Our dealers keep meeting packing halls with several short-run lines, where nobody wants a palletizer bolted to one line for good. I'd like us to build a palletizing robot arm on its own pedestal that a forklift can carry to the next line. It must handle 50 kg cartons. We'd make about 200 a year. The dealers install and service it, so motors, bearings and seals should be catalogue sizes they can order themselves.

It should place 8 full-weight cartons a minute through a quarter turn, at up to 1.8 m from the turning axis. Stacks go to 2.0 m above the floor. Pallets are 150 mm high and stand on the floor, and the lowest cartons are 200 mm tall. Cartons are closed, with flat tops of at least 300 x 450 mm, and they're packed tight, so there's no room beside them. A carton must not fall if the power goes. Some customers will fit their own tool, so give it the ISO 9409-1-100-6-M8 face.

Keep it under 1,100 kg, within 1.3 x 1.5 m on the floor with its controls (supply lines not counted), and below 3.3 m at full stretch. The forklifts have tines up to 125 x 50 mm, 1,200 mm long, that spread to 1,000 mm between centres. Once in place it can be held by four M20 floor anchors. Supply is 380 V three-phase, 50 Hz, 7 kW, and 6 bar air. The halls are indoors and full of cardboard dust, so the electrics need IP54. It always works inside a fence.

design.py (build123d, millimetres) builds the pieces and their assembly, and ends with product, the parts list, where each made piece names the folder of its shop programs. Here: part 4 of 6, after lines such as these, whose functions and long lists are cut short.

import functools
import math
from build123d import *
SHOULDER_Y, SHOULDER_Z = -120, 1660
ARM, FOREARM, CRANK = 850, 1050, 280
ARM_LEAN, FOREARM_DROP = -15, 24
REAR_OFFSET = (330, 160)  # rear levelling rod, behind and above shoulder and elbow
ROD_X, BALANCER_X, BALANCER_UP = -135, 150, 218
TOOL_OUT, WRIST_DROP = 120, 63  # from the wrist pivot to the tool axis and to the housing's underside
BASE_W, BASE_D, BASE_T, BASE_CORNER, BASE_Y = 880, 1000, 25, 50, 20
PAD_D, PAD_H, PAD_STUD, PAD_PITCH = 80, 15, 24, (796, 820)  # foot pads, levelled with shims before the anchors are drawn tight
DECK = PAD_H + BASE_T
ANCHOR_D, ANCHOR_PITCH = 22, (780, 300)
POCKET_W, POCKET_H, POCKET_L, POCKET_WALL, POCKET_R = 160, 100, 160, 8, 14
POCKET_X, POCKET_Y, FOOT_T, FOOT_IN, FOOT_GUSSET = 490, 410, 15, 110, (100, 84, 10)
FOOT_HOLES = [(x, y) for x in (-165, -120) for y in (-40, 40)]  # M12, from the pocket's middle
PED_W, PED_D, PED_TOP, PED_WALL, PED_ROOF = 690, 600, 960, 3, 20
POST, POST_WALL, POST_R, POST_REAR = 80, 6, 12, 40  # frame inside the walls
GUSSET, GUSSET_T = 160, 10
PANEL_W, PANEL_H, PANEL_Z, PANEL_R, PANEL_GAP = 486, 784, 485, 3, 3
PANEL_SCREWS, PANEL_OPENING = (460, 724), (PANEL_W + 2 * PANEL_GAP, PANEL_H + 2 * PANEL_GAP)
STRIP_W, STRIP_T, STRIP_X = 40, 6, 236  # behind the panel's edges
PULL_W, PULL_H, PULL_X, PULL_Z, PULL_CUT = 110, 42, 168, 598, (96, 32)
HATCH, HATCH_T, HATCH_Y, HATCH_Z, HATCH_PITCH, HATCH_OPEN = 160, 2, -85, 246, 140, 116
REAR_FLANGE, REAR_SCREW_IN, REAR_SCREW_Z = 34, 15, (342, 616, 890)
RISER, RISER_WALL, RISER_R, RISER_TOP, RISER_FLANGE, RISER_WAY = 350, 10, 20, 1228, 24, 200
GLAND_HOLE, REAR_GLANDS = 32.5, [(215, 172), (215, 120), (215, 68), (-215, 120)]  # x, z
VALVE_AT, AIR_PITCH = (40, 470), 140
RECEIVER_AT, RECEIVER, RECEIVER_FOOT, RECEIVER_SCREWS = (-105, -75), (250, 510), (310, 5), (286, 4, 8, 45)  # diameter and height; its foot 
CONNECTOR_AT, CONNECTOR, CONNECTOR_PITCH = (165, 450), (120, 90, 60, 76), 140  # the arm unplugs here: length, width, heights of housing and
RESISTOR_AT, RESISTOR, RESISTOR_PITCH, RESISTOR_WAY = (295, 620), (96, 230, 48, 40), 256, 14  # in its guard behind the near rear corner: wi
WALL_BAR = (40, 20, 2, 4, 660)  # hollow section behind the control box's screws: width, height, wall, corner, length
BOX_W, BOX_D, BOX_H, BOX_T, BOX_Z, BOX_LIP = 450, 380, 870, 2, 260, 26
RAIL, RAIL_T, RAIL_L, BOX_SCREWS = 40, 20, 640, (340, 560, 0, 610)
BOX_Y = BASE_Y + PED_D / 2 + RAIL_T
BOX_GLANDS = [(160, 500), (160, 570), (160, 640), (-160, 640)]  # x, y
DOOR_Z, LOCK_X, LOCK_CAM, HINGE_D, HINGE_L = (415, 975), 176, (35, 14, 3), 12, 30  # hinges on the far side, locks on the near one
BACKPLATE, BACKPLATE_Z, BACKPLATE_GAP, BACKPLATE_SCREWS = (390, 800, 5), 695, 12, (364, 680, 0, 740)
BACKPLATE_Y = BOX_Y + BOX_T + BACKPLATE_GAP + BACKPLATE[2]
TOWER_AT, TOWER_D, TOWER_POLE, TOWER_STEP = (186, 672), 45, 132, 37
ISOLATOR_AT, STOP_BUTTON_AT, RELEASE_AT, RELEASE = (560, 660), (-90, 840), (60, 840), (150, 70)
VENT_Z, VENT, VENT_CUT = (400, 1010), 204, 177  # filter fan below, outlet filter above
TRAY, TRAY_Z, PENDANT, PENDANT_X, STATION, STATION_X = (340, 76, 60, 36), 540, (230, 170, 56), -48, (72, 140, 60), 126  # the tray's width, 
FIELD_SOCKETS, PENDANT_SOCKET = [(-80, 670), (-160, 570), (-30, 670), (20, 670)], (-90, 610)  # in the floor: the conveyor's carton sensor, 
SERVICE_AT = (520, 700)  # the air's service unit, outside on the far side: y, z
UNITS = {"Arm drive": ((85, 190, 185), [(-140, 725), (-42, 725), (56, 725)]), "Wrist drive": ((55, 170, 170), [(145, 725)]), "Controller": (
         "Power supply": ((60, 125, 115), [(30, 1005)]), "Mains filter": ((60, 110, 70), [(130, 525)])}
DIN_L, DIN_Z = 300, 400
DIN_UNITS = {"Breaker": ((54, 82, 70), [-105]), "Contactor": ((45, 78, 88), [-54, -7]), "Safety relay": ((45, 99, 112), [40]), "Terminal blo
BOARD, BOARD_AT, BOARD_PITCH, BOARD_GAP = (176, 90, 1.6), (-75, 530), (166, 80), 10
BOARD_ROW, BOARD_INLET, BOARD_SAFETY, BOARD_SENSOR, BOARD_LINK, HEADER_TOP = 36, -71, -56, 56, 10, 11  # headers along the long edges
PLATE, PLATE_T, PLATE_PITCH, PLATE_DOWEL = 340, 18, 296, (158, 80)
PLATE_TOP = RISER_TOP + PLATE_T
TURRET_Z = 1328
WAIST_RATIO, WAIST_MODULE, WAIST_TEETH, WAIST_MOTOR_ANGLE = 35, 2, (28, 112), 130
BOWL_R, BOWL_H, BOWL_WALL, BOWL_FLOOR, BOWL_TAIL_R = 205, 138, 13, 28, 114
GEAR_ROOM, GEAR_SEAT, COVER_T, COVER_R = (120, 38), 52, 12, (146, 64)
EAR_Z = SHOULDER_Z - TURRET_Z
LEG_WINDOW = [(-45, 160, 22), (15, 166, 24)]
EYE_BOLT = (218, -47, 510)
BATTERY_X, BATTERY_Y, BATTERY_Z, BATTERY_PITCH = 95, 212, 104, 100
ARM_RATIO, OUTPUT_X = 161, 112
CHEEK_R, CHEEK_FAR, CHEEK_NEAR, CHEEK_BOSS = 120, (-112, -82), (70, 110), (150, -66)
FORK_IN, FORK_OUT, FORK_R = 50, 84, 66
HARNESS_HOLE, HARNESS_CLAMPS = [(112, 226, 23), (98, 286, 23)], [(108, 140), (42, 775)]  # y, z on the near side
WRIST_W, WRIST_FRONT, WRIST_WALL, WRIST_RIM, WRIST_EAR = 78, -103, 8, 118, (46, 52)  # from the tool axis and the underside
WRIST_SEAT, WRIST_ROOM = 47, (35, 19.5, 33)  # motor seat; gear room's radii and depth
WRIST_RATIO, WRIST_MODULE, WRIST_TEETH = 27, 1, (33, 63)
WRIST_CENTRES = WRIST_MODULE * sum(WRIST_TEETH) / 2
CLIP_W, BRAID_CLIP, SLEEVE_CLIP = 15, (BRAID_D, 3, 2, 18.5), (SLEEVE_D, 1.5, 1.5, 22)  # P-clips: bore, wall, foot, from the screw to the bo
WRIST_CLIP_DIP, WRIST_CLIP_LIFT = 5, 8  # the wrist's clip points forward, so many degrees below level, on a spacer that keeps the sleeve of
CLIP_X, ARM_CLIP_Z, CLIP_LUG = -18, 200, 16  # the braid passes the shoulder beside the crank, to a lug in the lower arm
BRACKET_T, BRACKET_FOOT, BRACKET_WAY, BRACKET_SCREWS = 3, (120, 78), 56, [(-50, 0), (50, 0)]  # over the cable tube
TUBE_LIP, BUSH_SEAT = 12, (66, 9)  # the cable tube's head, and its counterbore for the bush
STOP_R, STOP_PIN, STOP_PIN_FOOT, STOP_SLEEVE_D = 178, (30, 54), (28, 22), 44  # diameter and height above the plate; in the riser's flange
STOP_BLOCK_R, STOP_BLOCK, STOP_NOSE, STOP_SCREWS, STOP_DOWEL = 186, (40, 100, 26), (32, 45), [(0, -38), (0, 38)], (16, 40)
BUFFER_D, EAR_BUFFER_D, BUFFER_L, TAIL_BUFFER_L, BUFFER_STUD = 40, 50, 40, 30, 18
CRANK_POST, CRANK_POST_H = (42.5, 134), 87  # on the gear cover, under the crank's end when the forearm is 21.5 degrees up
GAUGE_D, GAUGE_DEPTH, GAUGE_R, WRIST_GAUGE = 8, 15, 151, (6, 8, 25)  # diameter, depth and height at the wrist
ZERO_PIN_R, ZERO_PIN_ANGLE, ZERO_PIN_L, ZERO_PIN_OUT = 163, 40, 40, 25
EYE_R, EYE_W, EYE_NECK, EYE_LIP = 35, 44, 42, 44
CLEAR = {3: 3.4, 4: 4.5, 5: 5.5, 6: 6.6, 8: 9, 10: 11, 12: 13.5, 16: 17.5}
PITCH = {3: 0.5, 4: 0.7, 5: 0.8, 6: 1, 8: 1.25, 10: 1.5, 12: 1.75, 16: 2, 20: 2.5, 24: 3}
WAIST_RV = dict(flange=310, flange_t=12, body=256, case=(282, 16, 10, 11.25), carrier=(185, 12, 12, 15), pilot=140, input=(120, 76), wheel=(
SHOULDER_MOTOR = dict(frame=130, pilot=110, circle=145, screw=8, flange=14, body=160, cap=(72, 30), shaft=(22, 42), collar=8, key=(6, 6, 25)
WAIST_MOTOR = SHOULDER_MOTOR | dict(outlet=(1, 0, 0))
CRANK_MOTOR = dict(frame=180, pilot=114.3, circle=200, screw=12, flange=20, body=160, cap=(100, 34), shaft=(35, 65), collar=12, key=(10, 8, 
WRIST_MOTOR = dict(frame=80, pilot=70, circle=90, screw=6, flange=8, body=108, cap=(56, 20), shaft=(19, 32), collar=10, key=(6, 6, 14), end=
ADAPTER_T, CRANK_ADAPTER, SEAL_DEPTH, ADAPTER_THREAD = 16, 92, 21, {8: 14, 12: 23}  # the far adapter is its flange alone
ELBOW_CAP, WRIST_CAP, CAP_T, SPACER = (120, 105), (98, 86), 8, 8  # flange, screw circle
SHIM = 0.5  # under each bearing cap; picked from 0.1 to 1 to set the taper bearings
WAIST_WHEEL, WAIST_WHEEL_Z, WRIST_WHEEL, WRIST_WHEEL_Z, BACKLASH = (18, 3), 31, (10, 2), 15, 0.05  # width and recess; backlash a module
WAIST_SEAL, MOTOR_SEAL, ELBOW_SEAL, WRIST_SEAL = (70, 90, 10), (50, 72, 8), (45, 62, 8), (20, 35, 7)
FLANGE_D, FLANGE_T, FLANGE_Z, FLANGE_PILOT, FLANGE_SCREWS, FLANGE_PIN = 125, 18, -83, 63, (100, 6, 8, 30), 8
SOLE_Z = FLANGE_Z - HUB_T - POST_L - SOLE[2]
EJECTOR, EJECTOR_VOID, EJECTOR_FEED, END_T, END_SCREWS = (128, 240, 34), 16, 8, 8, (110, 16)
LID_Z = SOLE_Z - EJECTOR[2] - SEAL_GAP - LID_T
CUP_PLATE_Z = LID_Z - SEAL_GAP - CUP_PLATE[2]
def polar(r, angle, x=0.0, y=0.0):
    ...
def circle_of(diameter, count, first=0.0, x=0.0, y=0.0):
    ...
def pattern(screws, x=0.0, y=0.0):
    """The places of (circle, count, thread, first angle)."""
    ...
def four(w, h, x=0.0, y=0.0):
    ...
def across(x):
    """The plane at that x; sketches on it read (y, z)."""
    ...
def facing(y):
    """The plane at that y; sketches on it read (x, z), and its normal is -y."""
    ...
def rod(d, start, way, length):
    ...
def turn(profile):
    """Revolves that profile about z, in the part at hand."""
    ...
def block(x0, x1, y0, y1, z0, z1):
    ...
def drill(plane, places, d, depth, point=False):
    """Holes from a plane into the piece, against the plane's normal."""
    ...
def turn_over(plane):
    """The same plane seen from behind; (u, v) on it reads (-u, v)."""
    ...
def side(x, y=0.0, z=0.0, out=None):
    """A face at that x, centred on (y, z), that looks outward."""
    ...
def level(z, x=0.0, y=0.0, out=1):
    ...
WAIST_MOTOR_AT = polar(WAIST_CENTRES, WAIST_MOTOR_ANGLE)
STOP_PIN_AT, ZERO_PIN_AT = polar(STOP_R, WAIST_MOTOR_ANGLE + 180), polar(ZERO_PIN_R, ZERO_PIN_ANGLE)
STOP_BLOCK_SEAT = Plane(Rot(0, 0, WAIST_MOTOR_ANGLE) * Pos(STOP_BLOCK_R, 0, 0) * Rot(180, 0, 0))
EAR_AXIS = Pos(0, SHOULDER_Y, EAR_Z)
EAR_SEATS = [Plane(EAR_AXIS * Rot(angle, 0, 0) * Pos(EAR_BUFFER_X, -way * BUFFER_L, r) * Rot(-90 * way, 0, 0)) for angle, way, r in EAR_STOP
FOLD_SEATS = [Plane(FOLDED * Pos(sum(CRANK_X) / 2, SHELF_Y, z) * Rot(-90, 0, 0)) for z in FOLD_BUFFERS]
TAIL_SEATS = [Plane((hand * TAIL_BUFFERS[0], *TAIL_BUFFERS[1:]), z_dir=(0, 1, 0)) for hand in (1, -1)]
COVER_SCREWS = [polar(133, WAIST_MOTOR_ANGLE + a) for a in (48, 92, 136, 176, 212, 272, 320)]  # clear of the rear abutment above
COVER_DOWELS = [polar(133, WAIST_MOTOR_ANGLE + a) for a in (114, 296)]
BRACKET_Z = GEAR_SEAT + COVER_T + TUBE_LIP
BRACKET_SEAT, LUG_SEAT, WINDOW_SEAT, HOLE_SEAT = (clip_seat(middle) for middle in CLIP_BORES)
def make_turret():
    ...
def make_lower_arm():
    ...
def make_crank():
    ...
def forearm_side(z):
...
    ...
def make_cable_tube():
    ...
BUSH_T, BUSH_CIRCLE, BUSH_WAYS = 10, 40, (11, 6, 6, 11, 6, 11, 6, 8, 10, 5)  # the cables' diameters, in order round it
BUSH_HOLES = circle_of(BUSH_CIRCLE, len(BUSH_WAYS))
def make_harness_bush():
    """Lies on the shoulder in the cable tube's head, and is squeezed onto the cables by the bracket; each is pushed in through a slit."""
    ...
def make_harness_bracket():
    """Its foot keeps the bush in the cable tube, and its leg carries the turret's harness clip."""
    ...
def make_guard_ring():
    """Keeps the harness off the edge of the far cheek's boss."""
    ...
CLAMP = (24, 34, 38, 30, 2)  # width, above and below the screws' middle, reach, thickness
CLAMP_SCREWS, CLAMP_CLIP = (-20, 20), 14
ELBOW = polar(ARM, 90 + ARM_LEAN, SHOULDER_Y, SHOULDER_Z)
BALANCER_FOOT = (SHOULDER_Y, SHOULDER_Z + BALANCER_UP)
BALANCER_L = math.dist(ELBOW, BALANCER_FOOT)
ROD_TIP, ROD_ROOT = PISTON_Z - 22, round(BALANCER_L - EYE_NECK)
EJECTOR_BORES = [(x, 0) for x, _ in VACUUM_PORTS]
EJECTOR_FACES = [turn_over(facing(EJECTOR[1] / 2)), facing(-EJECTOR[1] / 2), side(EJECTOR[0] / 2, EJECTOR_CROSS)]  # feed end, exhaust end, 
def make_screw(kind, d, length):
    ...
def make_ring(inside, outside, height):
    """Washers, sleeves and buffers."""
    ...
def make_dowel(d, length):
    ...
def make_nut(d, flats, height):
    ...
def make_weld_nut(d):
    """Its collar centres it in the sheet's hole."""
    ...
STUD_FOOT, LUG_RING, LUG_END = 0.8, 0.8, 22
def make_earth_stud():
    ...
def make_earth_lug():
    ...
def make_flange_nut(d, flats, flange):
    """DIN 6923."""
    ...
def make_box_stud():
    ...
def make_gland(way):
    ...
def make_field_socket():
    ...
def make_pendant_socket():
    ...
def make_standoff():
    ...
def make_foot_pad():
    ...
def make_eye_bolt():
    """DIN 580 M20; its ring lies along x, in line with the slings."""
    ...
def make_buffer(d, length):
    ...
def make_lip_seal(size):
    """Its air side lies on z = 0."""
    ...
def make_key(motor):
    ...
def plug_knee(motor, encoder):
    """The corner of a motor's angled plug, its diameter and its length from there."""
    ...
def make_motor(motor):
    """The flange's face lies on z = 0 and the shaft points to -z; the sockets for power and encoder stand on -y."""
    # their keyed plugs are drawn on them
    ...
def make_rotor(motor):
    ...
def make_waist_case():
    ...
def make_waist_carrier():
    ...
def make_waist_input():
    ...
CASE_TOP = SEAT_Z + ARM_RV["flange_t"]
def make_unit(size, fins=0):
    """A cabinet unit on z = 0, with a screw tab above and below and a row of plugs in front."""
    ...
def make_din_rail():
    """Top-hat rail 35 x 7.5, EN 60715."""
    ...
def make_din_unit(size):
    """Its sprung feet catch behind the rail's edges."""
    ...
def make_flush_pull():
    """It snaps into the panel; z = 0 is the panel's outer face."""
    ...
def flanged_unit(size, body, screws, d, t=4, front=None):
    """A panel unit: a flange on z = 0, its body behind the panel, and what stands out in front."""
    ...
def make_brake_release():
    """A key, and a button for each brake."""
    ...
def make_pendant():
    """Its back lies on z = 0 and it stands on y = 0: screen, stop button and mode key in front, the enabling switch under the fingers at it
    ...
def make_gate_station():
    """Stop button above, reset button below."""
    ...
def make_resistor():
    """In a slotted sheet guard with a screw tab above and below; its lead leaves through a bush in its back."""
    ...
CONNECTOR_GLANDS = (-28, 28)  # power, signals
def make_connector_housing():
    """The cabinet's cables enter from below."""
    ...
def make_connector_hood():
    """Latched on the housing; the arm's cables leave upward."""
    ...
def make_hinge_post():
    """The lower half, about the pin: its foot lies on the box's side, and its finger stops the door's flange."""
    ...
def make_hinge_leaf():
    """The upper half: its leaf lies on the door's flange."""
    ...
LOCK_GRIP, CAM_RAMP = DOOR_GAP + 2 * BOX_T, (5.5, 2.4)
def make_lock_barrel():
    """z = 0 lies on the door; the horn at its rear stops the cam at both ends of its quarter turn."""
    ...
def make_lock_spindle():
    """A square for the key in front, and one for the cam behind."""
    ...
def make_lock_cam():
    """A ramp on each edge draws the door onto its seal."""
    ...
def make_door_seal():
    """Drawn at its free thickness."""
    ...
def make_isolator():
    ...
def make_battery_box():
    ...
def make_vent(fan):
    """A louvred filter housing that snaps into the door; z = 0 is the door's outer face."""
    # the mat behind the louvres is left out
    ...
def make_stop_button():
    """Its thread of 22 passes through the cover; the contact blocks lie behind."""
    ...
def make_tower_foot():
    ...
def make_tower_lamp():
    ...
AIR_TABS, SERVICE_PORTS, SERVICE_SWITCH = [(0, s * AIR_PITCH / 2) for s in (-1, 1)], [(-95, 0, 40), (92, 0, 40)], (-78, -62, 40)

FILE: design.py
def make_regulator():
    """On one bracket, along x: pressure switch, non-return valve, dump valve with padlock eye and silencer, and filter regulator with knob, bowl and gauge."""
    (inlet, _, z), (outlet, _, _) = SERVICE_PORTS
    with BuildPart() as p:
        add(flanged_unit((40, AIR_PITCH + 16), None, AIR_TABS, 5))
        add([block(inlet, -26, -20, 20, z - 20, z + 20), block(-26, 26, -25, 25, 4, 66), block(26, outlet, -25, 25, 8, 70)])
        add([rod(26, SERVICE_SWITCH, (0, 1, 0), 50), rod(36, (0, 25, z), (0, 1, 0), 20), block(-4, 4, 45, 58, z - 22, z + 22), rod(20, (0, -25, z), (0, -1, 0), 32)])
        add([rod(44, (outlet - 32, 25, z), (0, 1, 0), 34), rod(50, (outlet - 32, -25, z), (0, -1, 0), 70), rod(42, (outlet - 32, 0, 70), (0, 0, 1), 22)])
        drill(across(4), [(52, z + 14)], 7, 8)
    return p.part


def make_valve():
    return flanged_unit((40, AIR_PITCH + 16), None, AIR_TABS, 5, 4, block(-20, 20, -50, 15, 4, 44) + block(-15, 15, 15, 56, 4, 56))


RECEIVER_PORTS = [(0, RECEIVER[0] / 2 + 25, z) for z in (140, 420)]  # in, out


def make_receiver():
    """Upright on a skirt: ports behind, safety valve on top, and the cock of its drain's dip tube on the far side. Drawn solid"""
    (d, height), (foot, t) = RECEIVER, RECEIVER_FOOT
    with BuildPart() as p:
        turn([(0, 40), (d - 6, 40), (d - 6, 0), (foot, 0), (foot, t), (d, t), (d, height), (0, height)])
        fillet(p.edges().sort_by(Axis.Z)[-1], 60)
        add([*(rod(22, at, (0, -1, 0), 30) for at in RECEIVER_PORTS), rod(20, (0, 0, height), (0, 0, 1), 45), rod(20, (-foot / 2, 0, HATCH_Z - DECK), (1, 0, 0), 35)])
        drill(level(t), pattern(RECEIVER_SCREWS), CLEAR[8], t)
    return p.part

WRIST_PIVOT = polar(FOREARM, 180 + FOREARM_DROP, *ELBOW)
TOOL_Y, WRIST_Z = WRIST_PIVOT[0] - TOOL_OUT, WRIST_PIVOT[1] - WRIST_DROP
TURRET_AT = Pos(0, 0, TURRET_Z)
ARM_AT = Pos(0, SHOULDER_Y, SHOULDER_Z) * Rot(ARM_LEAN, 0, 0)
CRANK_AT = Pos(0, SHOULDER_Y, SHOULDER_Z) * Rot(FOREARM_DROP - 90, 0, 0)
FOREARM_AT = Pos(0, *ELBOW) * Rot(FOREARM_DROP + 90, 0, 0)
TRIANGLE_AT, WRIST_AT = Pos(0, *ELBOW), Pos(0, TOOL_Y, WRIST_Z)
OVER, HANDS = Rot(180, 0, 0), (1, -1)


def frame(plane, link=Pos()):
    return link * plane.location


def on(base, places, z=0.0):
    return [base * Pos(u, v, z) for u, v in places]


def spot(base, x=0.0, y=0.0, z=0.0):
    return [round(v, 3) + 0.0 for v in (base * Pos(x, y, z)).position]


def way_of(base, way=(0, 0, 1)):
    return [round(a - b, 5) + 0.0 for a, b in zip((base * Pos(*way)).position, base.position)]


# pins: the frame's z points to the head
CRANK_PIN, TAIL_PIN = frame(side(0, 0, CRANK, 1), CRANK_AT), frame(side(0, 0, -CRANK, 1), FOREARM_AT)
REAR_FOOT_PIN = frame(side(ROD_X, SHOULDER_Y + REAR_OFFSET[0], EAR_Z + REAR_OFFSET[1]), TURRET_AT)
REAR_TOP_PIN, UPPER_TOP_PIN = (frame(side(ROD_X, *corner), TRIANGLE_AT) for corner in TRIANGLE_CORNERS[1:])
UPPER_FRONT_PIN = frame(side(ROD_X, *WRIST_LUG, 1), WRIST_AT)
BALANCER_PIN, BALANCER_HANGER = frame(side(BALANCER_X, *BALANCER_FOOT)), frame(side(BALANCER_X, 0, ARM, -1), ARM_AT)
PIVOTS = [CRANK_PIN, TAIL_PIN, REAR_FOOT_PIN, REAR_TOP_PIN, UPPER_TOP_PIN, UPPER_FRONT_PIN, BALANCER_HANGER, BALANCER_PIN]
PIN_BODIES = ["crank", "forearm", "turret", "triangle", "triangle", "wrist", "lower arm", "turret"]
EYE_BODIES = ["push rod", "push rod", "rear rod", "rear rod", "upper rod", "upper rod", "balancer", "balancer rod"]
EYES = [Plane(at.position, x_dir=PIVOTS[k ^ 1].position - at.position, z_dir=way_of(at)).location for k, at in enumerate(PIVOTS)]  # each flat looks to the rod's other eye
PLAIN_PINS, SCREWED_PINS, CAPPED_PINS = (0, 2, 3, 4, 5), (0, 1, 2, 3, 4, 5, 7), (0, 2, 3, 4, 5, 6)
ALONG_ROD = Rot(0, 90, 0)
BALANCER_AT = EYES[6] * ALONG_ROD
SPRING_ROD_AT = BALANCER_AT * Pos(0, 0, BALANCER_L - EYE_NECK - ROD_ROOT)
TRIANGLE_SEAT = frame(side(ROD_X, 0, ARM, 1), ARM_AT)
ELBOW_SIDES, WRIST_SIDES = ([frame(side(0, 0, z, hand), link) for hand in HANDS] for z, link in ((ARM, ARM_AT), (FOREARM, FOREARM_AT)))
ELBOW_FACES = [frame(side(hand * FORK_OUT), FOREARM_AT) for hand in HANDS]
WRIST_FACES = [frame(side(hand * WRIST_W, TOOL_OUT, WRIST_DROP), WRIST_AT) for hand in HANDS]
ELBOW_CAPS, WRIST_CAPS = ([at * Pos(0, 0, SHIM) for at in faces] for faces in (ELBOW_FACES, WRIST_FACES))

# drives: near (crank) first, then far (shoulder); each wheel has a tooth, and its pinion a gap, on their line of centres
CASES = [frame(side(hand * OUTPUT_X, SHOULDER_Y, SHOULDER_Z)) for hand in HANDS]
CARRIERS = [frame(side(OUTPUT_X), CRANK_AT), frame(side(-OUTPUT_X), ARM_AT)]
ADAPTERS = [at * Pos(0, 0, CASE_TOP) for at in CASES]
ARM_MOTORS = [at * Pos(0, 0, length) for at, length in zip(ADAPTERS, (CRANK_ADAPTER, ADAPTER_T))]
ARM_SIZES, ARM_ROTORS = (CRANK_MOTOR, SHOULDER_MOTOR), ["crank rotor", "shoulder rotor"]
WAIST_RV_AT, COVER_AT = Pos(0, 0, PLATE_TOP), Pos(0, 0, TURRET_Z + GEAR_SEAT)
STOP_BLOCK_AT, STOP_PIN_FOOT_AT, CRANK_POST_AT = frame(STOP_BLOCK_SEAT, TURRET_AT), WAIST_RV_AT * Pos(*STOP_PIN_AT), COVER_AT * Pos(*CRANK_POST, COVER_T)
WAIST_WHEEL_AT = Pos(0, 0, TURRET_Z + WAIST_WHEEL_Z) * Rot(0, 0, WAIST_MOTOR_ANGLE)
WAIST_DRIVE = COVER_AT * Pos(*WAIST_MOTOR_AT, COVER_T)
WAIST_ROTOR = WAIST_DRIVE * Rot(0, 0, WAIST_MOTOR_ANGLE + 180 + 180 / WAIST_TEETH[0])
WRIST_WHEEL_AT = WRIST_AT * Pos(0, 0, WRIST_WHEEL_Z) * Rot(0, 0, -90)
WRIST_DRIVE = WRIST_AT * Pos(0, -WRIST_CENTRES, WRIST_SEAT) * Rot(0, 0, 90)
WRIST_ROTOR = WRIST_DRIVE * Rot(0, 0, 180 / WRIST_TEETH[0])
WAIST_PINION_END, WRIST_PINION_END = (rotor * Pos(0, 0, -motor["shaft"][1] - 0.5) * OVER for rotor, motor in ((WAIST_ROTOR, WAIST_MOTOR), (WRIST_ROTOR, WRIST_MOTOR)))

# gripper
FLANGE_AT, SOLE_AT, LID_AT, CUP_PLATE_AT = (WRIST_AT * Pos(0, 0, z) for z in (FLANGE_Z, SOLE_Z, LID_Z, CUP_PLATE_Z))
EJECTOR_AT = SOLE_AT * Pos(0, 0, -EJECTOR[2] / 2)
*EJECTOR_ENDS, EJECTOR_SIDE = [frame(face, EJECTOR_AT) for face in EJECTOR_FACES]
CARTRIDGES = [EJECTOR_AT * Pos(x, 0, 0) * Rot(-90, 0, 0) * Rot(0, 0, 90) for x, _ in EJECTOR_BORES]
CLAMPS = [FOREARM_AT * Pos(forearm_side(z) + 4, y, z) for y, z in HARNESS_CLAMPS]
BRACKET_AT = TURRET_AT * Pos(0, 0, BRACKET_Z)
BRAID_CLIPS = [frame(BRACKET_SEAT, BRACKET_AT), frame(LUG_SEAT, ARM_AT), frame(WINDOW_SEAT, ARM_AT), frame(HOLE_SEAT, FOREARM_AT)]
BRAID_BODIES = ["turret", "lower arm", "lower arm", "forearm"]
WRIST_CAP_SCREWS = [at * Pos(x, y, CAP_T) for at in WRIST_CAPS for x, y in circle_of(WRIST_CAP[1], 6)]
CLIP_SCREW = WRIST_CAP_SCREWS.pop(3)  # the near cap's front screw also holds the sleeve's clip
SLEEVE_CLIPS = [frame(facing(-CLAMP[2] - CLAMP[4] / 2), CLAMPS[1]) * Pos(CLAMP_CLIP, 0), CLIP_SCREW * Pos(0, 0, WRIST_CLIP_LIFT) * Rot(0, 0, 90 + WRIST_CLIP_DIP)]

# pedestal and control box; on the faces that look to the rear, (x, z) reads (-x, z)
POCKETS = [Pos(s * POCKET_X, BASE_Y + t * POCKET_Y, DECK) * Rot(0, 0, 90 - 90 * s) for s in HANDS for t in HANDS]
FRONT_FACE, REAR_INSIDE, REAR_FACE = frame(facing(PED_FRONT)), frame(facing(PED_REAR - PED_WALL)), frame(turn_over(facing(PED_REAR)))
PED_SIDES = [frame(side(hand * PED_W / 2, HATCH_Y, HATCH_Z)) for hand in HANDS]
BACKPLATE_FACE, COVER_FACE, COVER_INSIDE = frame(turn_over(facing(BACKPLATE_Y))), frame(turn_over(facing(DOOR_Y))), frame(facing(DOOR_Y - BOX_T))
SERVICE_FACE, RECEIVER_BASE = frame(side(-BOX_W / 2, *SERVICE_AT)), Pos(*RECEIVER_AT, DECK)
ISOLATOR_FACE, TOWER_FOOT = frame(side(BOX_W / 2, *ISOLATOR_AT)), Pos(*TOWER_AT, BOX_TOP)
BATTERY_FACE = frame(turn_over(facing(BATTERY_Y)), TURRET_AT) * Pos(-BATTERY_X, BATTERY_Z)
REAR_SCREWS = [frame(side(hand * PED_W / 2, PED_REAR - REAR_SCREW_IN - 5, z)) for hand in HANDS for z in REAR_SCREW_Z]
FITTINGS = [*on(COVER_FACE, [(-x, z) for x, z in RELEASE_SCREWS]), *on(ISOLATOR_FACE, [(-24, -24), (24, 24)]), *on(Pos(0, 0, BOX_TOP), TOWER_SCREWS)]  # brake release, isolator, signal tower
FITTING_BODIES = ["door"] * 4 + ["base"] * 5
BOX_INSIDE, CONNECTOR_FACE, RESISTOR_FACE = frame(turn_over(facing(BOX_Y + BOX_T))), REAR_INSIDE * Pos(*CONNECTOR_AT), REAR_FACE * Pos(-RESISTOR_AT[0], RESISTOR_AT[1])
HINGES, LOCKS = [Pos(*HINGE_AT, z) for z in DOOR_Z], [Pos(x, DOOR_Y, z) * Rot(-90, 0, 0) for x, z in DOOR_LOCKS]
PENDANT_AT, STATION_AT = (COVER_FACE * Pos(-x, TRAY_Z + BOX_T, 3 * BOX_T) for x in (PENDANT_X, STATION_X))
*SOCKETS, PENDANT_OUTLET = [Pos(x, y, BOX_Z) * OVER for x, y in [*FIELD_SOCKETS, PENDANT_SOCKET]]
EARTHED = {"Backplate": BACKPLATE_FACE * Pos(-100, 325), "Box floor": Pos(70, 560, BOX_Z + BOX_T) * Rot(0, 0, 90), "Box cover": COVER_INSIDE * Pos(-130, 730) * Rot(0, 0, 90),
           "Rear wall": REAR_INSIDE * Pos(150, 230) * Rot(0, 0, -90), "Roof plate": Pos(140, 60, PED_TOP - PED_ROOF) * OVER * Rot(0, 0, -90)}
EARTHED_BODIES = ["door" if name == "Box cover" else "base" for name in EARTHED]


def behind(faces, t):
    """The same places on the back of a sheet."""
    return [at * Pos(0, 0, -t) * OVER for at in faces]


def from_rear(places):
    return [(-x, z) for x, z in places]


GLANDS = [*on(Pos(0, 0, BOX_Z) * OVER, [(x, -y) for x, y in BOX_GLANDS]), *on(REAR_FACE, from_rear(REAR_GLANDS))]
BOARD_FACE = BACKPLATE_FACE * Pos(*from_rear([BOARD_AT])[0], BOARD_GAP)
WALL_UNIT_SCREWS = on(REAR_INSIDE, CONNECTOR_SCREWS) + on(REAR_FACE, from_rear(RESISTOR_SCREWS))
CABINET = {name: on(BACKPLATE_FACE, from_rear(places)) for name, (_, places) in UNITS.items()}
CABINET |= {name: on(BACKPLATE_FACE, [(-x, DIN_Z) for x in places]) for name, (_, places) in DIN_UNITS.items()}

# ================================================================ the assembly's book: which copy lies where, and on which body
PLACED, SCREWS = {}, {}
CAP, BUTTON, FLAT = "ISO4762", "ISO7380", "ISO10642"


def fit(name, piece, bodies, *places):
    """The copies of a piece; several bodies share them evenly."""
    bodies = [bodies] if isinstance(bodies, str) else bodies
    PLACED[name] = [(bodies[k * len(bodies) // len(places)], at) for k, at in enumerate(places)]
    return [at * piece for at in places]


def screws(name, kind, d, length, bodies, *places, finish="blackened steel"):
    SCREWS[name] = {"bought": f"{kind} M{d}x{length}", "finish": finish}
    return fit(name, make_screw(kind, d, length), bodies, *places)


def some(items, picks):
    return [items[k] for k in picks]


def each(bases, places=((0, 0),), z=0.0):
    return [at for base in bases for at in on(base, places, z)]


def copies(name, *numbers):
    return [f"{name}-{n}" for n in numbers or range(1, len(PLACED[name]) + 1)]


def put(name, *numbers, way=(0, 0, 1), travel=60, also=()):
    """Steps that bring copies in along a way of their own frame; also: the other parts of a bought unit."""
    steps = {}
    for n in numbers or range(1, len(PLACED[name]) + 1):
        steps.setdefault(tuple(way_of(PLACED[name][n - 1][1], way)), []).extend(f"{part}-{n}" for part in (name, *also))
    return [{"put": names, "from": list(direction), "travel": travel} for direction, names in steps.items()]


def group(name, steps, way, travel, **words):
    """Built aside, then brought in."""
    return [{"group": name, "steps": steps}, {"put": [f"@{name}"], "from": list(way), "travel": travel, **words}]


DOWN, UP = (0, 0, -1), (0, 0, 1)


def rod_steps(eyes, middle, first):
    """A welded rod with the bearings of its eyes; first counts the pivots before it."""
    return [*eyes[0], *middle, *eyes[1], *eye_steps(first), *eye_steps(first + 1)]


def eye_steps(k):
    if k < 2:
        return put("Push rod bearing outer ring", k + 1, way=DOWN, also=["Push rod bearing inner ring"]) + put("Push rod circlip", k + 1, way=DOWN, travel=20)
    return [*(step for n in (2 * k - 2, 2 * k - 3) for step in put("Eye bearing outer ring", n, way=DOWN, also=["Eye bearing inner ring"])), *put("Eye circlip", k - 1, way=DOWN, travel=20)]


def pin_steps(k):
    """The pin of pivot k with its screws, and the cap at its other end."""
    steps = put("Rod pin", PLAIN_PINS.index(k) + 1, travel=90) if k in PLAIN_PINS else put({1: "Tail pin", 7: "Balancer pin"}[k], travel=120) if k in SCREWED_PINS else []
    if k in SCREWED_PINS:
        steps += put("Pin screw", *(4 * SCREWED_PINS.index(k) + n for n in range(1, 5)), travel=30)
    if k in CAPPED_PINS:
        steps += put("Pin cap", CAPPED_PINS.index(k) + 1, way=DOWN, travel=15) + put("Pin cap screw, thread lock", CAPPED_PINS.index(k) + 1, travel=30)
    return steps


def motor_steps(name, gear):
    rotor, key = f"{name} motor rotor", f"{name} motor key"
    return [*put(f"{name} motor", also=[rotor]), *put(key, way=(1, 0, 0), travel=20), *put(gear, way=DOWN, travel=70)]


def stud_on(name):
    return put("Earth stud", list(EARTHED).index(name) + 1, travel=20)


def lug_on(*names):
    numbers = [list(EARTHED).index(name) + 1 for name in names]
    return put("Earth lug", *numbers, travel=20) + put("Earth nut", *numbers, travel=20)


def made(material, finish, **words):
    return {"material": material, "finish": finish, **words}


def bought(name, material, finish, grams, *threads, **words):
    return {"bought": name, "material": material, "finish": finish, "grams": grams, **({"threads": [t for some_ in threads for t in some_]} if threads else {}), **words}


def thread(male, d, z0, z1, places=((0, 0),), pitch=None):
    return [{"male": male, "d": d, "pitch": pitch or PITCH[d], "from": [round(x, 3), round(y, 3), z0], "to": [round(x, 3), round(y, 3), z1]} for x, y in places]


def port_threads(planes):
    return [{"male": False, "d": 6, "pitch": 1, "from": spot(p.location), "to": spot(p.location, z=-7)} for p in planes]


def end_thread(motor):
    return thread(False, motor["end"], -motor["shaft"][1], 2.5 * motor["end"] - motor["shaft"][1])


def hinge(name, base, moves, at, axis=(1, 0, 0), **words):
    return {"name": name, "type": "hinge", "on": base, "moves": moves, "at": spot(at), "axis": list(axis), **words}


# ================================================================ the ways of the harness: (body, point) or (body, point, direction)
def cable(d, finish, *stops):
    points = [Vector(stop[1]) for stop in stops]
    legs = [(b - a).normalized() for a, b in zip(points, points[1:])]
    ways = [Vector(stop[2]) if stop[2:] else a + b for stop, a, b in zip(stops, legs[:1] + legs, legs + legs[-1:])]
    return {"d": d, "finish": finish, "through": [[stop[0], [round(v, 1) for v in p], [round(v, 3) for v in w.normalized()]] for stop, p, w in zip(stops, points, ways)]}


def via(body, base, *points):
    return [(body, spot(base, *p)) for p in points]


def mouth(body, base, point, way=UP):
    return (body, spot(base, *point), way_of(base, way))


def backward(stops):
    return [(*stop[:2], *([-v for v in way] for way in stop[2:])) for stop in stops[::-1]]


def beside(stops, shift):
    return [(stop[0], Vector(stop[1]) + shift, *stop[2:]) for stop in stops]


def plug(name, n=1, row=0, x=0.0):
    """A terminal on the front of a cabinet unit; rows are -1, 0 and 1 from below."""
    (_, h, d), _ = (UNITS | DIN_UNITS)[name]
    return mouth("base", CABINET[name][n - 1], (x, 0.3 * h * row, d) if name in UNITS else (x, 0.2 * h * row, d))


def header(x, row=-1):
    """A plug on the interface board; the rows are -1 and 1."""
    return mouth("base", BOARD_FACE, (x, row * BOARD_ROW, HEADER_TOP))


def motor_plug(body, base, motor, encoder):
    knee, _, reach = plug_knee(motor, encoder)
    return mouth(body, base, knee + Vector(motor["outlet"]) * reach, [-v for v in motor["outlet"]])


def lead(d, finish, start, end, lift=0):
    """A lead inside the control box, from one terminal to another."""
    return cable(d, finish, start, *([("base", (Vector(start[1]) + Vector(end[1])) / 2 + Vector(0, lift, 0))] if lift else []), *backward([end]))


def door_lead(d, finish, start, end, n):
    """A lead to the door; it hangs 250 mm beside the hinges, where it twists."""
    x, y = 30 - BOX_W / 2 + 6 * (n % 3), BOX_REAR - 26 - 6 * (n // 3)
    return cable(d, finish, start, ("base", (x + 40, y - 70, 520)), ("base", (x, y, 560), UP), ("door", (x + 12, y + 4, 810), UP), ("door", (x + 60, y - 42, 860)), *backward([end]))


def earth_lug(name):
    return mouth(EARTHED_BODIES[list(EARTHED).index(name)], EARTHED[name], (LUG_END, 0, STUD_FOOT + 3), (1, 0, 0))


def conduit_way(k):
    """From the gland in the box's floor to the one in the pedestal's wall."""
    return [mouth("base", GLANDS[k], (0, 0, 30)), mouth("base", GLANDS[k + 4], (0, 0, 30), DOWN)]


def up_the_waist(way):
    """From inside the pedestal through the cable tube and that way of its bush, with half a metre to twist in."""
    x, y = BUSH_HOLES[way]
    return [("base", (x, y, 700), UP), ("turret", (x, y, PLATE_TOP - 40), UP), ("turret", (x, y, TURRET_Z + BRACKET_Z + BRACKET_T), UP)]


def conduit(k, across_gland=0):
    """From inside the box, through conduit k, into the pedestal."""
    return beside([mouth("base", GLANDS[k], (0, 0, -40)), *conduit_way(k), mouth("base", GLANDS[k + 4], (0, 0, -40), DOWN)], Vector(across_gland, 0, 0))


def connector(signal, n, hood):
    """Place n in a gland of the base connector's housing or hood."""
    (_, w, h, top), (x, z) = CONNECTOR, polar(8, 72 * n)
    return mouth("base", CONNECTOR_FACE, (CONNECTOR_GLANDS[signal] + x, w / 2 + 26 if hood else -w / 2 - 26, z + (h + top / 2 if hood else h / 2)), (0, 1, 0))


def two_lengths(d, finish, start, k, across_gland, n, way, *rest):
    """From the cabinet to the base connector, and from its hood up through the waist."""
    x, y, z = connector(k == 2, n, False)[1]
    return [cable(d, finish, start, *conduit(k, across_gland), ("base", (x + 20, y - 70, z - 130)), connector(k == 2, n, False)), cable(d, finish, connector(k == 2, n, True), *up_the_waist(way), *rest)]


def to_arm_motor(hand, y, encoder):
    end = motor_plug("turret", ARM_MOTORS[HANDS.index(hand)], ARM_SIZES[HANDS.index(hand)], encoder)
    window = [mouth("turret", TURRET_AT, (hand * x, y, LEG_WINDOW[0][1] + 2), (hand, 0, 0)) for x in (125, 225)]
    bow = {(1, True): [(340, -34, 176)], (-1, False): [(-294, -32, 202)], (-1, True): [(-345, 0, 186)]}.get((hand, encoder), [])
    return [*window, *via("turret", TURRET_AT, *bow), end]


def clipped(body, at, clip, way):
    d, wall, _, offset = clip
    return mouth(body, at, (offset, 0, d / 2 + wall), (0, way, 0))


HELD = [clipped(body, at, BRAID_CLIP, way) for body, at, way in zip(BRAID_BODIES, BRAID_CLIPS, (-1, -1, -1, 1))]
# Between the first two clips 405 mm of braid bow through the shoulder's axis, free of the castings, so the swing only bends them, to a radius of 100 or more.
UP_THE_ARM = [HELD[0], *via("turret", TURRET_AT * EAR_AXIS, (CLIP_X, 38, -113)), *via("lower arm", ARM_AT, (CLIP_X, 15, -37), (CLIP_X, -12, 39), (CLIP_X, -9, 120)), HELD[1], *via("lower arm", ARM_AT, (-15, -2, 450), (-9, -30, 670))]
# Between the other two, 400 mm make one open bend into the forearm's hollow: radius 75 or more at every angle of the elbow.
ELBOW_BEND = [HELD[2], *via("forearm", FOREARM_AT, (-14, 67, 70), (-20, 142, 90), (-6, 171, 160), (25, 142, 227)), HELD[3]]
# Between the sleeve's two clips 340 mm hang across the wrist's axis: enough for a radius of 100 at the forearm's steepest, and 10 to spare where the clips stand furthest apart.
ALONG_THE_FOREARM = [mouth("forearm", FOREARM_AT, (95, 81, 323), (0.26, -0.4, 0.88)), *via("forearm", FOREARM_AT, (102, 56, 378), (102, 29, 457), (98, 8, 573)),
                     *(mouth("forearm", FOREARM_AT, at, (-0.06, -0.12, 1)) for at in ((93, -4, 662), (92, -6, 678))), clipped("forearm", SLEEVE_CLIPS[0], SLEEVE_CLIP, 1),
                     mouth("wrist", WRIST_AT, (103, 240, 64), (0.12, -1, -0.26)), clipped("wrist", SLEEVE_CLIPS[1], SLEEVE_CLIP, 1)]
# past the last clip the lines lie still on the wrist, and turn up to the hood
UP_TO_THE_HOOD = mouth("wrist", WRIST_AT, (104, 37, 111), (-0.35, -0.25, 1))


def to_the_wrist(shift):
    return beside([*UP_THE_ARM, *ELBOW_BEND, *ALONG_THE_FOREARM, UP_TO_THE_HOOD], Vector(shift, 0, 0))


if __name__ == "__main__":
    assembly = Compound(children=[
        # base and pedestal
        *fit("Base plate", make_base_plate(), "base", Pos(0, BASE_Y, PAD_H)),  # Base plate
        *fit("Anchor pad", make_anchor_pad(), "base", *on(Pos(0, BASE_Y), four(*ANCHOR_PITCH))),  # Anchor pad
        *fit("Foot pad", make_foot_pad(), "base", *on(Pos(0, BASE_Y), four(*PAD_PITCH))),  # Foot pad
        *fit("Pocket foot", make_pocket_foot(), "base", *POCKETS),  # Pocket foot
        *fit("Pocket tube", make_pocket_tube(), "base", *[at * Pos(0, POCKET_L / 2, FOOT_T + POCKET_H / 2) * Rot(90, 0, 0) for at in POCKETS]),  # Pocket tube
        *fit("Pocket gusset", make_pocket_gusset(), "base", *[frame(turn_over(facing(-FOOT_GUSSET[2] / 2)), at * Pos(-POCKET_W / 2, 0, FOOT_T)) for at in POCKETS]),  # Pocket gusset
        *screws("Pocket screw", CAP, 12, 35, "base", *each(POCKETS, FOOT_HOLES, FOOT_T), finish="zinc steel"),  # Pocket screw
        *fit("Post", make_post(), "base", *[Pos(hand * POST_X, y, DECK) for hand in HANDS for y in POST_Y]),  # Post
        *fit("Post gusset", make_post_gusset(), "base", *[frame(side(hand * POST_X - s * GUSSET_T / 2, y + s * POST / 2, DECK, s)) for hand in HANDS for s, y in zip(HANDS, POST_Y)]),  # Post gusset
        *fit("Roof plate", make_roof_plate(), "base", Pos(0, 0, PED_TOP - PED_ROOF)),  # Roof plate
        *fit("Front wall", make_front_wall(), "base", FRONT_FACE * Pos(0, 0, -PED_WALL)),  # Front wall
        *fit("Panel strip", make_panel_strip(), "base", *[FRONT_FACE * Pos(hand * STRIP_X, PANEL_Z, -PED_WALL - STRIP_T) * Rot(0, 0, 90 - 90 * hand) for hand in HANDS]),  # Panel strip
        *fit("Front panel", make_front_panel(), "base", FRONT_FACE * Pos(0, PANEL_Z, -PED_WALL)),  # Front panel
        *fit("Flush pull", make_flush_pull(), "base", *on(FRONT_FACE, [(hand * PULL_X, PULL_Z) for hand in HANDS])),  # Flush pull
        *screws("Panel screw", BUTTON, 6, 10, "base", *on(FRONT_FACE, four(*PANEL_SCREWS, 0, PANEL_Z)), finish="zinc steel"),  # Panel screw
        *fit("Side wall", make_side_wall(), "base", frame(across(PED_W / 2 - PED_WALL)), frame(across(-PED_W / 2))),  # Side wall
        *fit("Hatch", make_hatch(), "base", *PED_SIDES),  # Hatch
        *fit("Hatch nut", make_weld_nut(5), "base", *behind(each(PED_SIDES, four(HATCH_PITCH, HATCH_PITCH)), PED_WALL)),  # Hatch nut
        *screws("Hatch screw", BUTTON, 5, 10, "base", *each(PED_SIDES, four(HATCH_PITCH, HATCH_PITCH), HATCH_T), finish="zinc steel"),  # Hatch screw
        *fit("Rear wall", make_rear_wall(), "base", Pos()),  # Rear wall
        *fit("Wall bar", make_wall_bar(), "base", *[REAR_INSIDE * Pos(-WALL_BAR[4] / 2, BOX_SCREWS[3] + s * BOX_SCREWS[1] / 2, WALL_BAR[1] / 2) * Rot(0, 90, 0) * Rot(0, 0, 90) for s in HANDS]),  # Wall bar
        *fit("Rear wall nut", make_weld_nut(6), "base", *behind(REAR_SCREWS, 2 * PED_WALL)),  # Rear wall nut
        *screws("Rear wall screw", BUTTON, 6, 12, "base", *REAR_SCREWS, finish="zinc steel"),  # Rear wall screw
        *fit("Box rail", make_box_rail(), "base", *on(REAR_FACE, [(hand * BOX_SCREWS[0] / 2, BOX_SCREWS[3]) for hand in HANDS])),  # Box rail
        *fit("Box stud, thread lock", make_box_stud(), "base", *on(BOX_INSIDE, four(*BOX_SCREWS), 13)),  # Box stud, thread lock
        *fit("Air receiver", make_receiver(), "base", RECEIVER_BASE),  # Air receiver
        *screws("Receiver screw", CAP, 8, 20, "base", *on(RECEIVER_BASE, pattern(RECEIVER_SCREWS), RECEIVER_FOOT[1]), finish="zinc steel"),  # Receiver screw
        *fit("Air valve", make_valve(), "base", REAR_INSIDE * Pos(*VALVE_AT)),  # Air valve
        *fit("Air unit nut", make_weld_nut(5), "base", *behind(on(REAR_INSIDE, AIR_SCREWS), PED_WALL)),  # Air unit nut
        *screws("Air unit screw", BUTTON, 5, 12, "base", *on(REAR_INSIDE, AIR_SCREWS, 4), finish="zinc steel"),  # Air unit screw
        *fit("Base connector", make_connector_housing(), "base", CONNECTOR_FACE),  # Base connector
        *fit("Base connector hood", make_connector_hood(), "base", CONNECTOR_FACE),  # Base connector hood
        *fit("Braking resistor", make_resistor(), "base", RESISTOR_FACE),  # Braking resistor
        *fit("Wall unit nut", make_weld_nut(5), "base", *behind(WALL_UNIT_SCREWS, PED_WALL)),  # Wall unit nut
        *screws("Wall unit screw", BUTTON, 5, 12, "base", *each(WALL_UNIT_SCREWS, z=4), finish="zinc steel"),  # Wall unit screw
        *fit("Riser", make_riser(), "base", Pos(0, 0, PED_TOP)),  # Riser
        *fit("Riser flange", make_riser_flange(), "base", Pos(0, 0, RISER_TOP - RISER_FLANGE)),  # Riser flange
        # control box
        *fit("Box shell", make_box_shell(), "base", Pos()),  # Box shell
        *fit("Box floor", make_box_floor(), "base", Pos(0, 0, BOX_Z)),  # Box floor
        *fit("Box roof", make_box_roof(), "base", Pos(0, 0, BOX_TOP - BOX_T)),  # Box roof
        *fit("Box sill", make_box_sill(), "base", *on(frame(facing(BOX_REAR)), [(0, BOX_Z + BOX_LIP / 2), (0, BOX_TOP - BOX_LIP / 2)])),  # Box sill
        *fit("Box nut", make_flange_nut(10, 15, 21.8), "base", *on(BOX_INSIDE, four(*BOX_SCREWS))),  # Box nut
        *fit("Cable gland", make_gland(26), "base", *GLANDS[:3], *GLANDS[4:7]),  # Cable gland
        *fit("Supply gland", make_gland(22), "base", GLANDS[3]),  # Supply gland
        *fit("Air gland", make_gland(10), "base", GLANDS[7]),  # Air gland
        *fit("Gland nut", make_nut(32, 41, 6), "base", *[at * Pos(0, 0, -t) * OVER for at, t in zip(GLANDS, [BOX_T] * 4 + [PED_WALL] * 4)]),  # Gland nut
        *fit("Field socket", make_field_socket(), "base", *SOCKETS),  # Field socket
        *fit("Field socket nut", make_nut(16, 19, 4), "base", *behind(SOCKETS, BOX_T)),  # Field socket nut
        *fit("Pendant socket", make_pendant_socket(), "base", PENDANT_OUTLET),  # Pendant socket
        *fit("Pendant socket nut", make_nut(25, 30, 4), "base", *behind([PENDANT_OUTLET], BOX_T)),  # Pendant socket nut
        *fit("Earth stud", make_earth_stud(), EARTHED_BODIES, *EARTHED.values()),  # Earth stud
        *fit("Earth lug", make_earth_lug(), EARTHED_BODIES, *each(EARTHED.values(), z=STUD_FOOT)),  # Earth lug
        *fit("Earth nut", make_flange_nut(6, 10, 14.2), EARTHED_BODIES, *each(EARTHED.values(), z=STUD_FOOT + LUG_RING)),  # Earth nut
        *fit("Backplate spacer", make_ring(8, 20, BACKPLATE_GAP), "base", *on(BOX_INSIDE, four(*BACKPLATE_SCREWS))),  # Backplate spacer
        *fit("Backplate", make_backplate(), "base", frame(facing(BACKPLATE_Y))),  # Backplate
        *screws("Backplate screw", CAP, 8, 16, "base", *on(BACKPLATE_FACE, four(*BACKPLATE_SCREWS)), finish="zinc steel"),  # Backplate screw
        *fit("Arm drive", make_unit(UNITS["Arm drive"][0], 6), "base", *CABINET["Arm drive"]),  # Arm drive
        *fit("Wrist drive", make_unit(UNITS["Wrist drive"][0], 5), "base", *CABINET["Wrist drive"]),  # Wrist drive
        *fit("Controller", make_unit(UNITS["Controller"][0]), "base", *CABINET["Controller"]),  # Controller
        *fit("Power supply", make_unit(UNITS["Power supply"][0]), "base", *CABINET["Power supply"]),  # Power supply

        *fit("Mains filter", make_unit(UNITS["Mains filter"][0]), "base", *CABINET["Mains filter"]),  # Mains filter
        *screws("Unit screw, thread lock", BUTTON, 5, 10, "base", *on(BACKPLATE_FACE, from_rear(UNIT_SCREWS), 4), *on(BACKPLATE_FACE, DIN_SCREWS, 1), finish="zinc steel"),  # Unit screw, thread lock
        *fit("DIN rail", make_din_rail(), "base", BACKPLATE_FACE * Pos(0, DIN_Z)),  # DIN rail
        *fit("Breaker", make_din_unit(DIN_UNITS["Breaker"][0]), "base", *CABINET["Breaker"]),  # Breaker
        *fit("Contactor", make_din_unit(DIN_UNITS["Contactor"][0]), "base", *CABINET["Contactor"]),  # Contactor
        *fit("Safety relay", make_din_unit(DIN_UNITS["Safety relay"][0]), "base", *CABINET["Safety relay"]),  # Safety relay
        *fit("Terminal block", make_din_unit(DIN_UNITS["Terminal block"][0]), "base", *CABINET["Terminal block"]),  # Terminal block
        *fit("Board standoff", make_standoff(), "base", *on(BOARD_FACE, four(*BOARD_PITCH), -BOARD_GAP)),  # Board standoff
        *fit("Interface board", make_interface_board(), "base", BOARD_FACE),  # Interface board
        *screws("Board screw", CAP, 3, 6, "base", *on(BOARD_FACE, four(*BOARD_PITCH), BOARD[2]), finish="zinc steel"),  # Board screw
        *fit("Isolator", make_isolator(), "base", ISOLATOR_FACE),  # Isolator
        *fit("Filter regulator", make_regulator(), "base", SERVICE_FACE),  # Filter regulator
        *screws("Regulator screw", BUTTON, 5, 12, "base", *on(SERVICE_FACE, AIR_TABS, 4), finish="zinc steel"),  # Regulator screw
        *fit("Regulator nut", make_flange_nut(5, 8, 11.8), "base", *behind(on(SERVICE_FACE, AIR_TABS), BOX_T)),  # Regulator nut
        *fit("Signal tower", make_tower_foot(), "base", TOWER_FOOT),  # Signal tower
        *fit("Green lamp", make_tower_lamp(), "base", TOWER_FOOT * Pos(0, 0, TOWER_POLE)),  # Green lamp
        *fit("Amber lamp", make_tower_lamp(), "base", TOWER_FOOT * Pos(0, 0, TOWER_POLE + TOWER_STEP)),  # Amber lamp
        *fit("Red lamp", make_tower_lamp(), "base", TOWER_FOOT * Pos(0, 0, TOWER_POLE + 2 * TOWER_STEP)),  # Red lamp
        *fit("Box cover", make_box_cover(), "door", Pos()),  # Box cover
        *fit("Hinge post", make_hinge_post(), "base", *HINGES),  # Hinge post
        *fit("Hinge leaf", make_hinge_leaf(), "door", *HINGES),  # Hinge leaf
        *fit("Door seal", make_door_seal(), "door", COVER_INSIDE * Pos(0, BOX_Z + BOX_H / 2)),  # Door seal
        *fit("Lock barrel", make_lock_barrel(), "door", *LOCKS),  # Lock barrel
        *fit("Lock spindle", make_lock_spindle(), ["lower lock", "upper lock"], *LOCKS),  # Lock spindle
        *fit("Lock cam", make_lock_cam(), ["lower lock", "upper lock"], *LOCKS),  # Lock cam
        *screws("Lock cam screw, thread lock", BUTTON, 5, 8, ["lower lock", "upper lock"], *behind(LOCKS, LOCK_GRIP + LOCK_CAM[2]), finish="zinc steel"),  # Lock cam screw, thread lock
        *fit("Lock nut", make_nut(22, 27, 4), "door", *behind(LOCKS, BOX_T)),  # Lock nut
        *fit("Brake release", make_brake_release(), "door", *on(COVER_FACE, from_rear([RELEASE_AT]))),  # Brake release
        *fit("Fitting nut", make_weld_nut(4), FITTING_BODIES, *behind(FITTINGS, BOX_T)),  # Fitting nut
        *screws("Fitting screw", BUTTON, 4, 12, FITTING_BODIES, *each(FITTINGS[:6], z=6), *each(FITTINGS[6:], z=4), finish="zinc steel"),  # Fitting screw
        *fit("Stop button", make_stop_button(), "door", *on(COVER_FACE, from_rear([STOP_BUTTON_AT]))),  # Stop button
        *fit("Button nut", make_nut(22, 27, 5), "door", COVER_INSIDE * Pos(*STOP_BUTTON_AT)),  # Button nut
        *fit("Fan", make_vent(True), "door", COVER_FACE * Pos(0, VENT_Z[0])),  # Fan
        *fit("Outlet filter", make_vent(False), "door", COVER_FACE * Pos(0, VENT_Z[1])),  # Outlet filter
        *fit("Pendant tray", make_pendant_tray(), "door", Pos(0, DOOR_Y, TRAY_Z)),  # Pendant tray
        *fit("Teach pendant", make_pendant(), "door", PENDANT_AT),  # Teach pendant
        *fit("Gate station", make_gate_station(), "door", STATION_AT),  # Gate station
        # waist
        *fit("Waist plate", make_waist_plate(), "base", Pos(0, 0, RISER_TOP)),  # Waist plate
        *fit("Waist plate dowel", make_dowel(10, 55), "base", *on(WAIST_RV_AT, PLATE_DOWELS, -40)),  # Waist plate dowel
        *screws("Waist plate screw", CAP, 16, 40, "base", *on(WAIST_RV_AT, four(PLATE_PITCH, PLATE_PITCH)), finish="zinc steel"),  # Waist plate screw
        *fit("Stop pin", make_stop_pin(), "base", STOP_PIN_FOOT_AT),  # Stop pin
        *fit("Waist buffer", make_ring(STOP_PIN[0] - 0.4, STOP_SLEEVE_D, STOP_PIN[1]), "base", STOP_PIN_FOOT_AT),  # Waist buffer
        *fit("Zero pin", make_dowel(GAUGE_D, ZERO_PIN_L), ["base", "turret"], WAIST_RV_AT * Pos(*ZERO_PIN_AT, ZERO_PIN_OUT - ZERO_PIN_L), TURRET_AT * Pos(*ZERO_PIN_AT, -ZERO_PIN_OUT)),  # Zero pin
        *fit("Waist reducer case", make_waist_case(), "base", WAIST_RV_AT),  # Waist reducer case
        *fit("Waist reducer carrier", make_waist_carrier(), "turret", WAIST_RV_AT),  # Waist reducer carrier
        *fit("Waist reducer input", make_waist_input(), "waist wheel", WAIST_RV_AT * Rot(0, 0, WAIST_MOTOR_ANGLE)),  # Waist reducer input
        *screws("Waist case screw", CAP, 10, 25, "base", *on(WAIST_RV_AT, pattern(WAIST_RV["case"]), WAIST_RV["flange_t"])),  # Waist case screw
        *fit("Turret", make_turret(), "turret", TURRET_AT),  # Turret
        *fit("Stop block", make_stop_block(), "turret", STOP_BLOCK_AT),  # Stop block
        *fit("Stop block dowel", make_dowel(*STOP_DOWEL), "turret", STOP_BLOCK_AT * Pos(0, 0, -STOP_DOWEL[1] / 2)),  # Stop block dowel
        *screws("Stop block screw", CAP, 12, 30, "turret", *on(STOP_BLOCK_AT, STOP_SCREWS, STOP_BLOCK[2] / 2)),  # Stop block screw
        *screws("Turret screw", CAP, 12, 35, "turret", *on(TURRET_AT, pattern(WAIST_RV["carrier"]), BOWL_FLOOR - 13)),  # Turret screw
        *fit("Waist wheel", make_waist_wheel(), "waist wheel", WAIST_WHEEL_AT),  # Waist wheel
        *screws("Waist wheel screw", CAP, 6, 20, "waist wheel", *on(WAIST_WHEEL_AT, pattern(WAIST_RV["wheel"]), WAIST_WHEEL[0] - 6.5)),  # Waist wheel screw
        *fit("Waist seal", make_lip_seal(WAIST_SEAL), "waist wheel", WAIST_WHEEL_AT * Pos(0, 0, WAIST_WHEEL[1])),  # Waist seal
        *fit("Gear cover", make_gear_cover(), "turret", COVER_AT),  # Gear cover
        *fit("Crank post", make_crank_post(), "turret", CRANK_POST_AT),  # Crank post
        *fit("Gear cover dowel", make_dowel(8, 24), "turret", *on(COVER_AT, COVER_DOWELS, COVER_T - 24)),  # Gear cover dowel
        *screws("Gear cover screw", CAP, 8, 25, "turret", *on(COVER_AT, COVER_SCREWS, COVER_T)),  # Gear cover screw
        *fit("Cable tube", make_cable_tube(), "turret", COVER_AT * Pos(0, 0, COVER_T)),  # Cable tube
        *fit("Harness bush", make_harness_bush(), "turret", BRACKET_AT * Pos(0, 0, -(BUSH_SEAT[1] + BUSH_T) / 2)),  # Harness bush
        *fit("Bracket spacer", make_ring(6.4, 12, TUBE_LIP), "turret", *on(BRACKET_AT, BRACKET_SCREWS, -TUBE_LIP)),  # Bracket spacer
        *fit("Harness bracket", make_harness_bracket(), "turret", BRACKET_AT),  # Harness bracket
        *screws("Bracket screw, thread lock", CAP, 6, 25, "turret", *on(BRACKET_AT, BRACKET_SCREWS, BRACKET_T)),  # Bracket screw, thread lock
        *fit("Waist motor", make_motor(WAIST_MOTOR), "turret", WAIST_DRIVE),  # Waist motor
        *fit("Waist motor rotor", make_rotor(WAIST_MOTOR), "waist rotor", WAIST_ROTOR),  # Waist motor rotor
        *fit("Waist motor key", make_key(WAIST_MOTOR), "waist rotor", WAIST_ROTOR),  # Waist motor key
        *fit("Waist pinion", make_waist_pinion(), "waist rotor", WAIST_ROTOR),  # Waist pinion
        *fit("Waist pinion washer", make_ring(9, 28, 3), "waist rotor", WAIST_PINION_END),  # Waist pinion washer
        *screws("Waist pinion screw, thread lock", CAP, 8, 20, "waist rotor", WAIST_PINION_END * Pos(0, 0, 3)),  # Waist pinion screw, thread lock
        *screws("Waist motor screw", CAP, 8, 25, "turret", *on(WAIST_DRIVE, circle_of(WAIST_MOTOR["circle"], 4, 45), WAIST_MOTOR["flange"])),  # Waist motor screw
        *fit("Eye bolt", make_eye_bolt(), "turret", *[TURRET_AT * Pos(hand * EYE_BOLT[0], *EYE_BOLT[1:]) for hand in HANDS]),  # Eye bolt
        *fit("Battery box", make_battery_box(), "turret", BATTERY_FACE),  # Battery box
        *screws("Battery box screw", CAP, 5, 12, "turret", *on(BATTERY_FACE, [(hand * BATTERY_PITCH / 2, 0) for hand in HANDS], 4)),  # Battery box screw
        # shoulder
        *fit("Lower arm", make_lower_arm(), "lower arm", ARM_AT),  # Lower arm
        *fit("Guard ring", make_guard_ring(), "lower arm", frame(side(CHEEK_FAR[1], out=1), ARM_AT)),  # Guard ring
        *fit("Ear buffer", make_buffer(EAR_BUFFER_D, BUFFER_L), "turret", *[frame(seat, TURRET_AT) for seat in EAR_SEATS]),  # Ear buffer
        *fit("Stop buffer", make_buffer(BUFFER_D, BUFFER_L), ["turret", "lower arm", "lower arm"], CRANK_POST_AT * Pos(0, 0, CRANK_POST_H), *[frame(seat, ARM_AT) for seat in FOLD_SEATS]),  # Stop buffer
        *fit("Tail buffer", make_buffer(BUFFER_D, TAIL_BUFFER_L), "lower arm", *[frame(seat, ARM_AT) for seat in TAIL_SEATS]),  # Tail buffer
        *fit("Crank", make_crank(), "crank", CRANK_AT),  # Crank
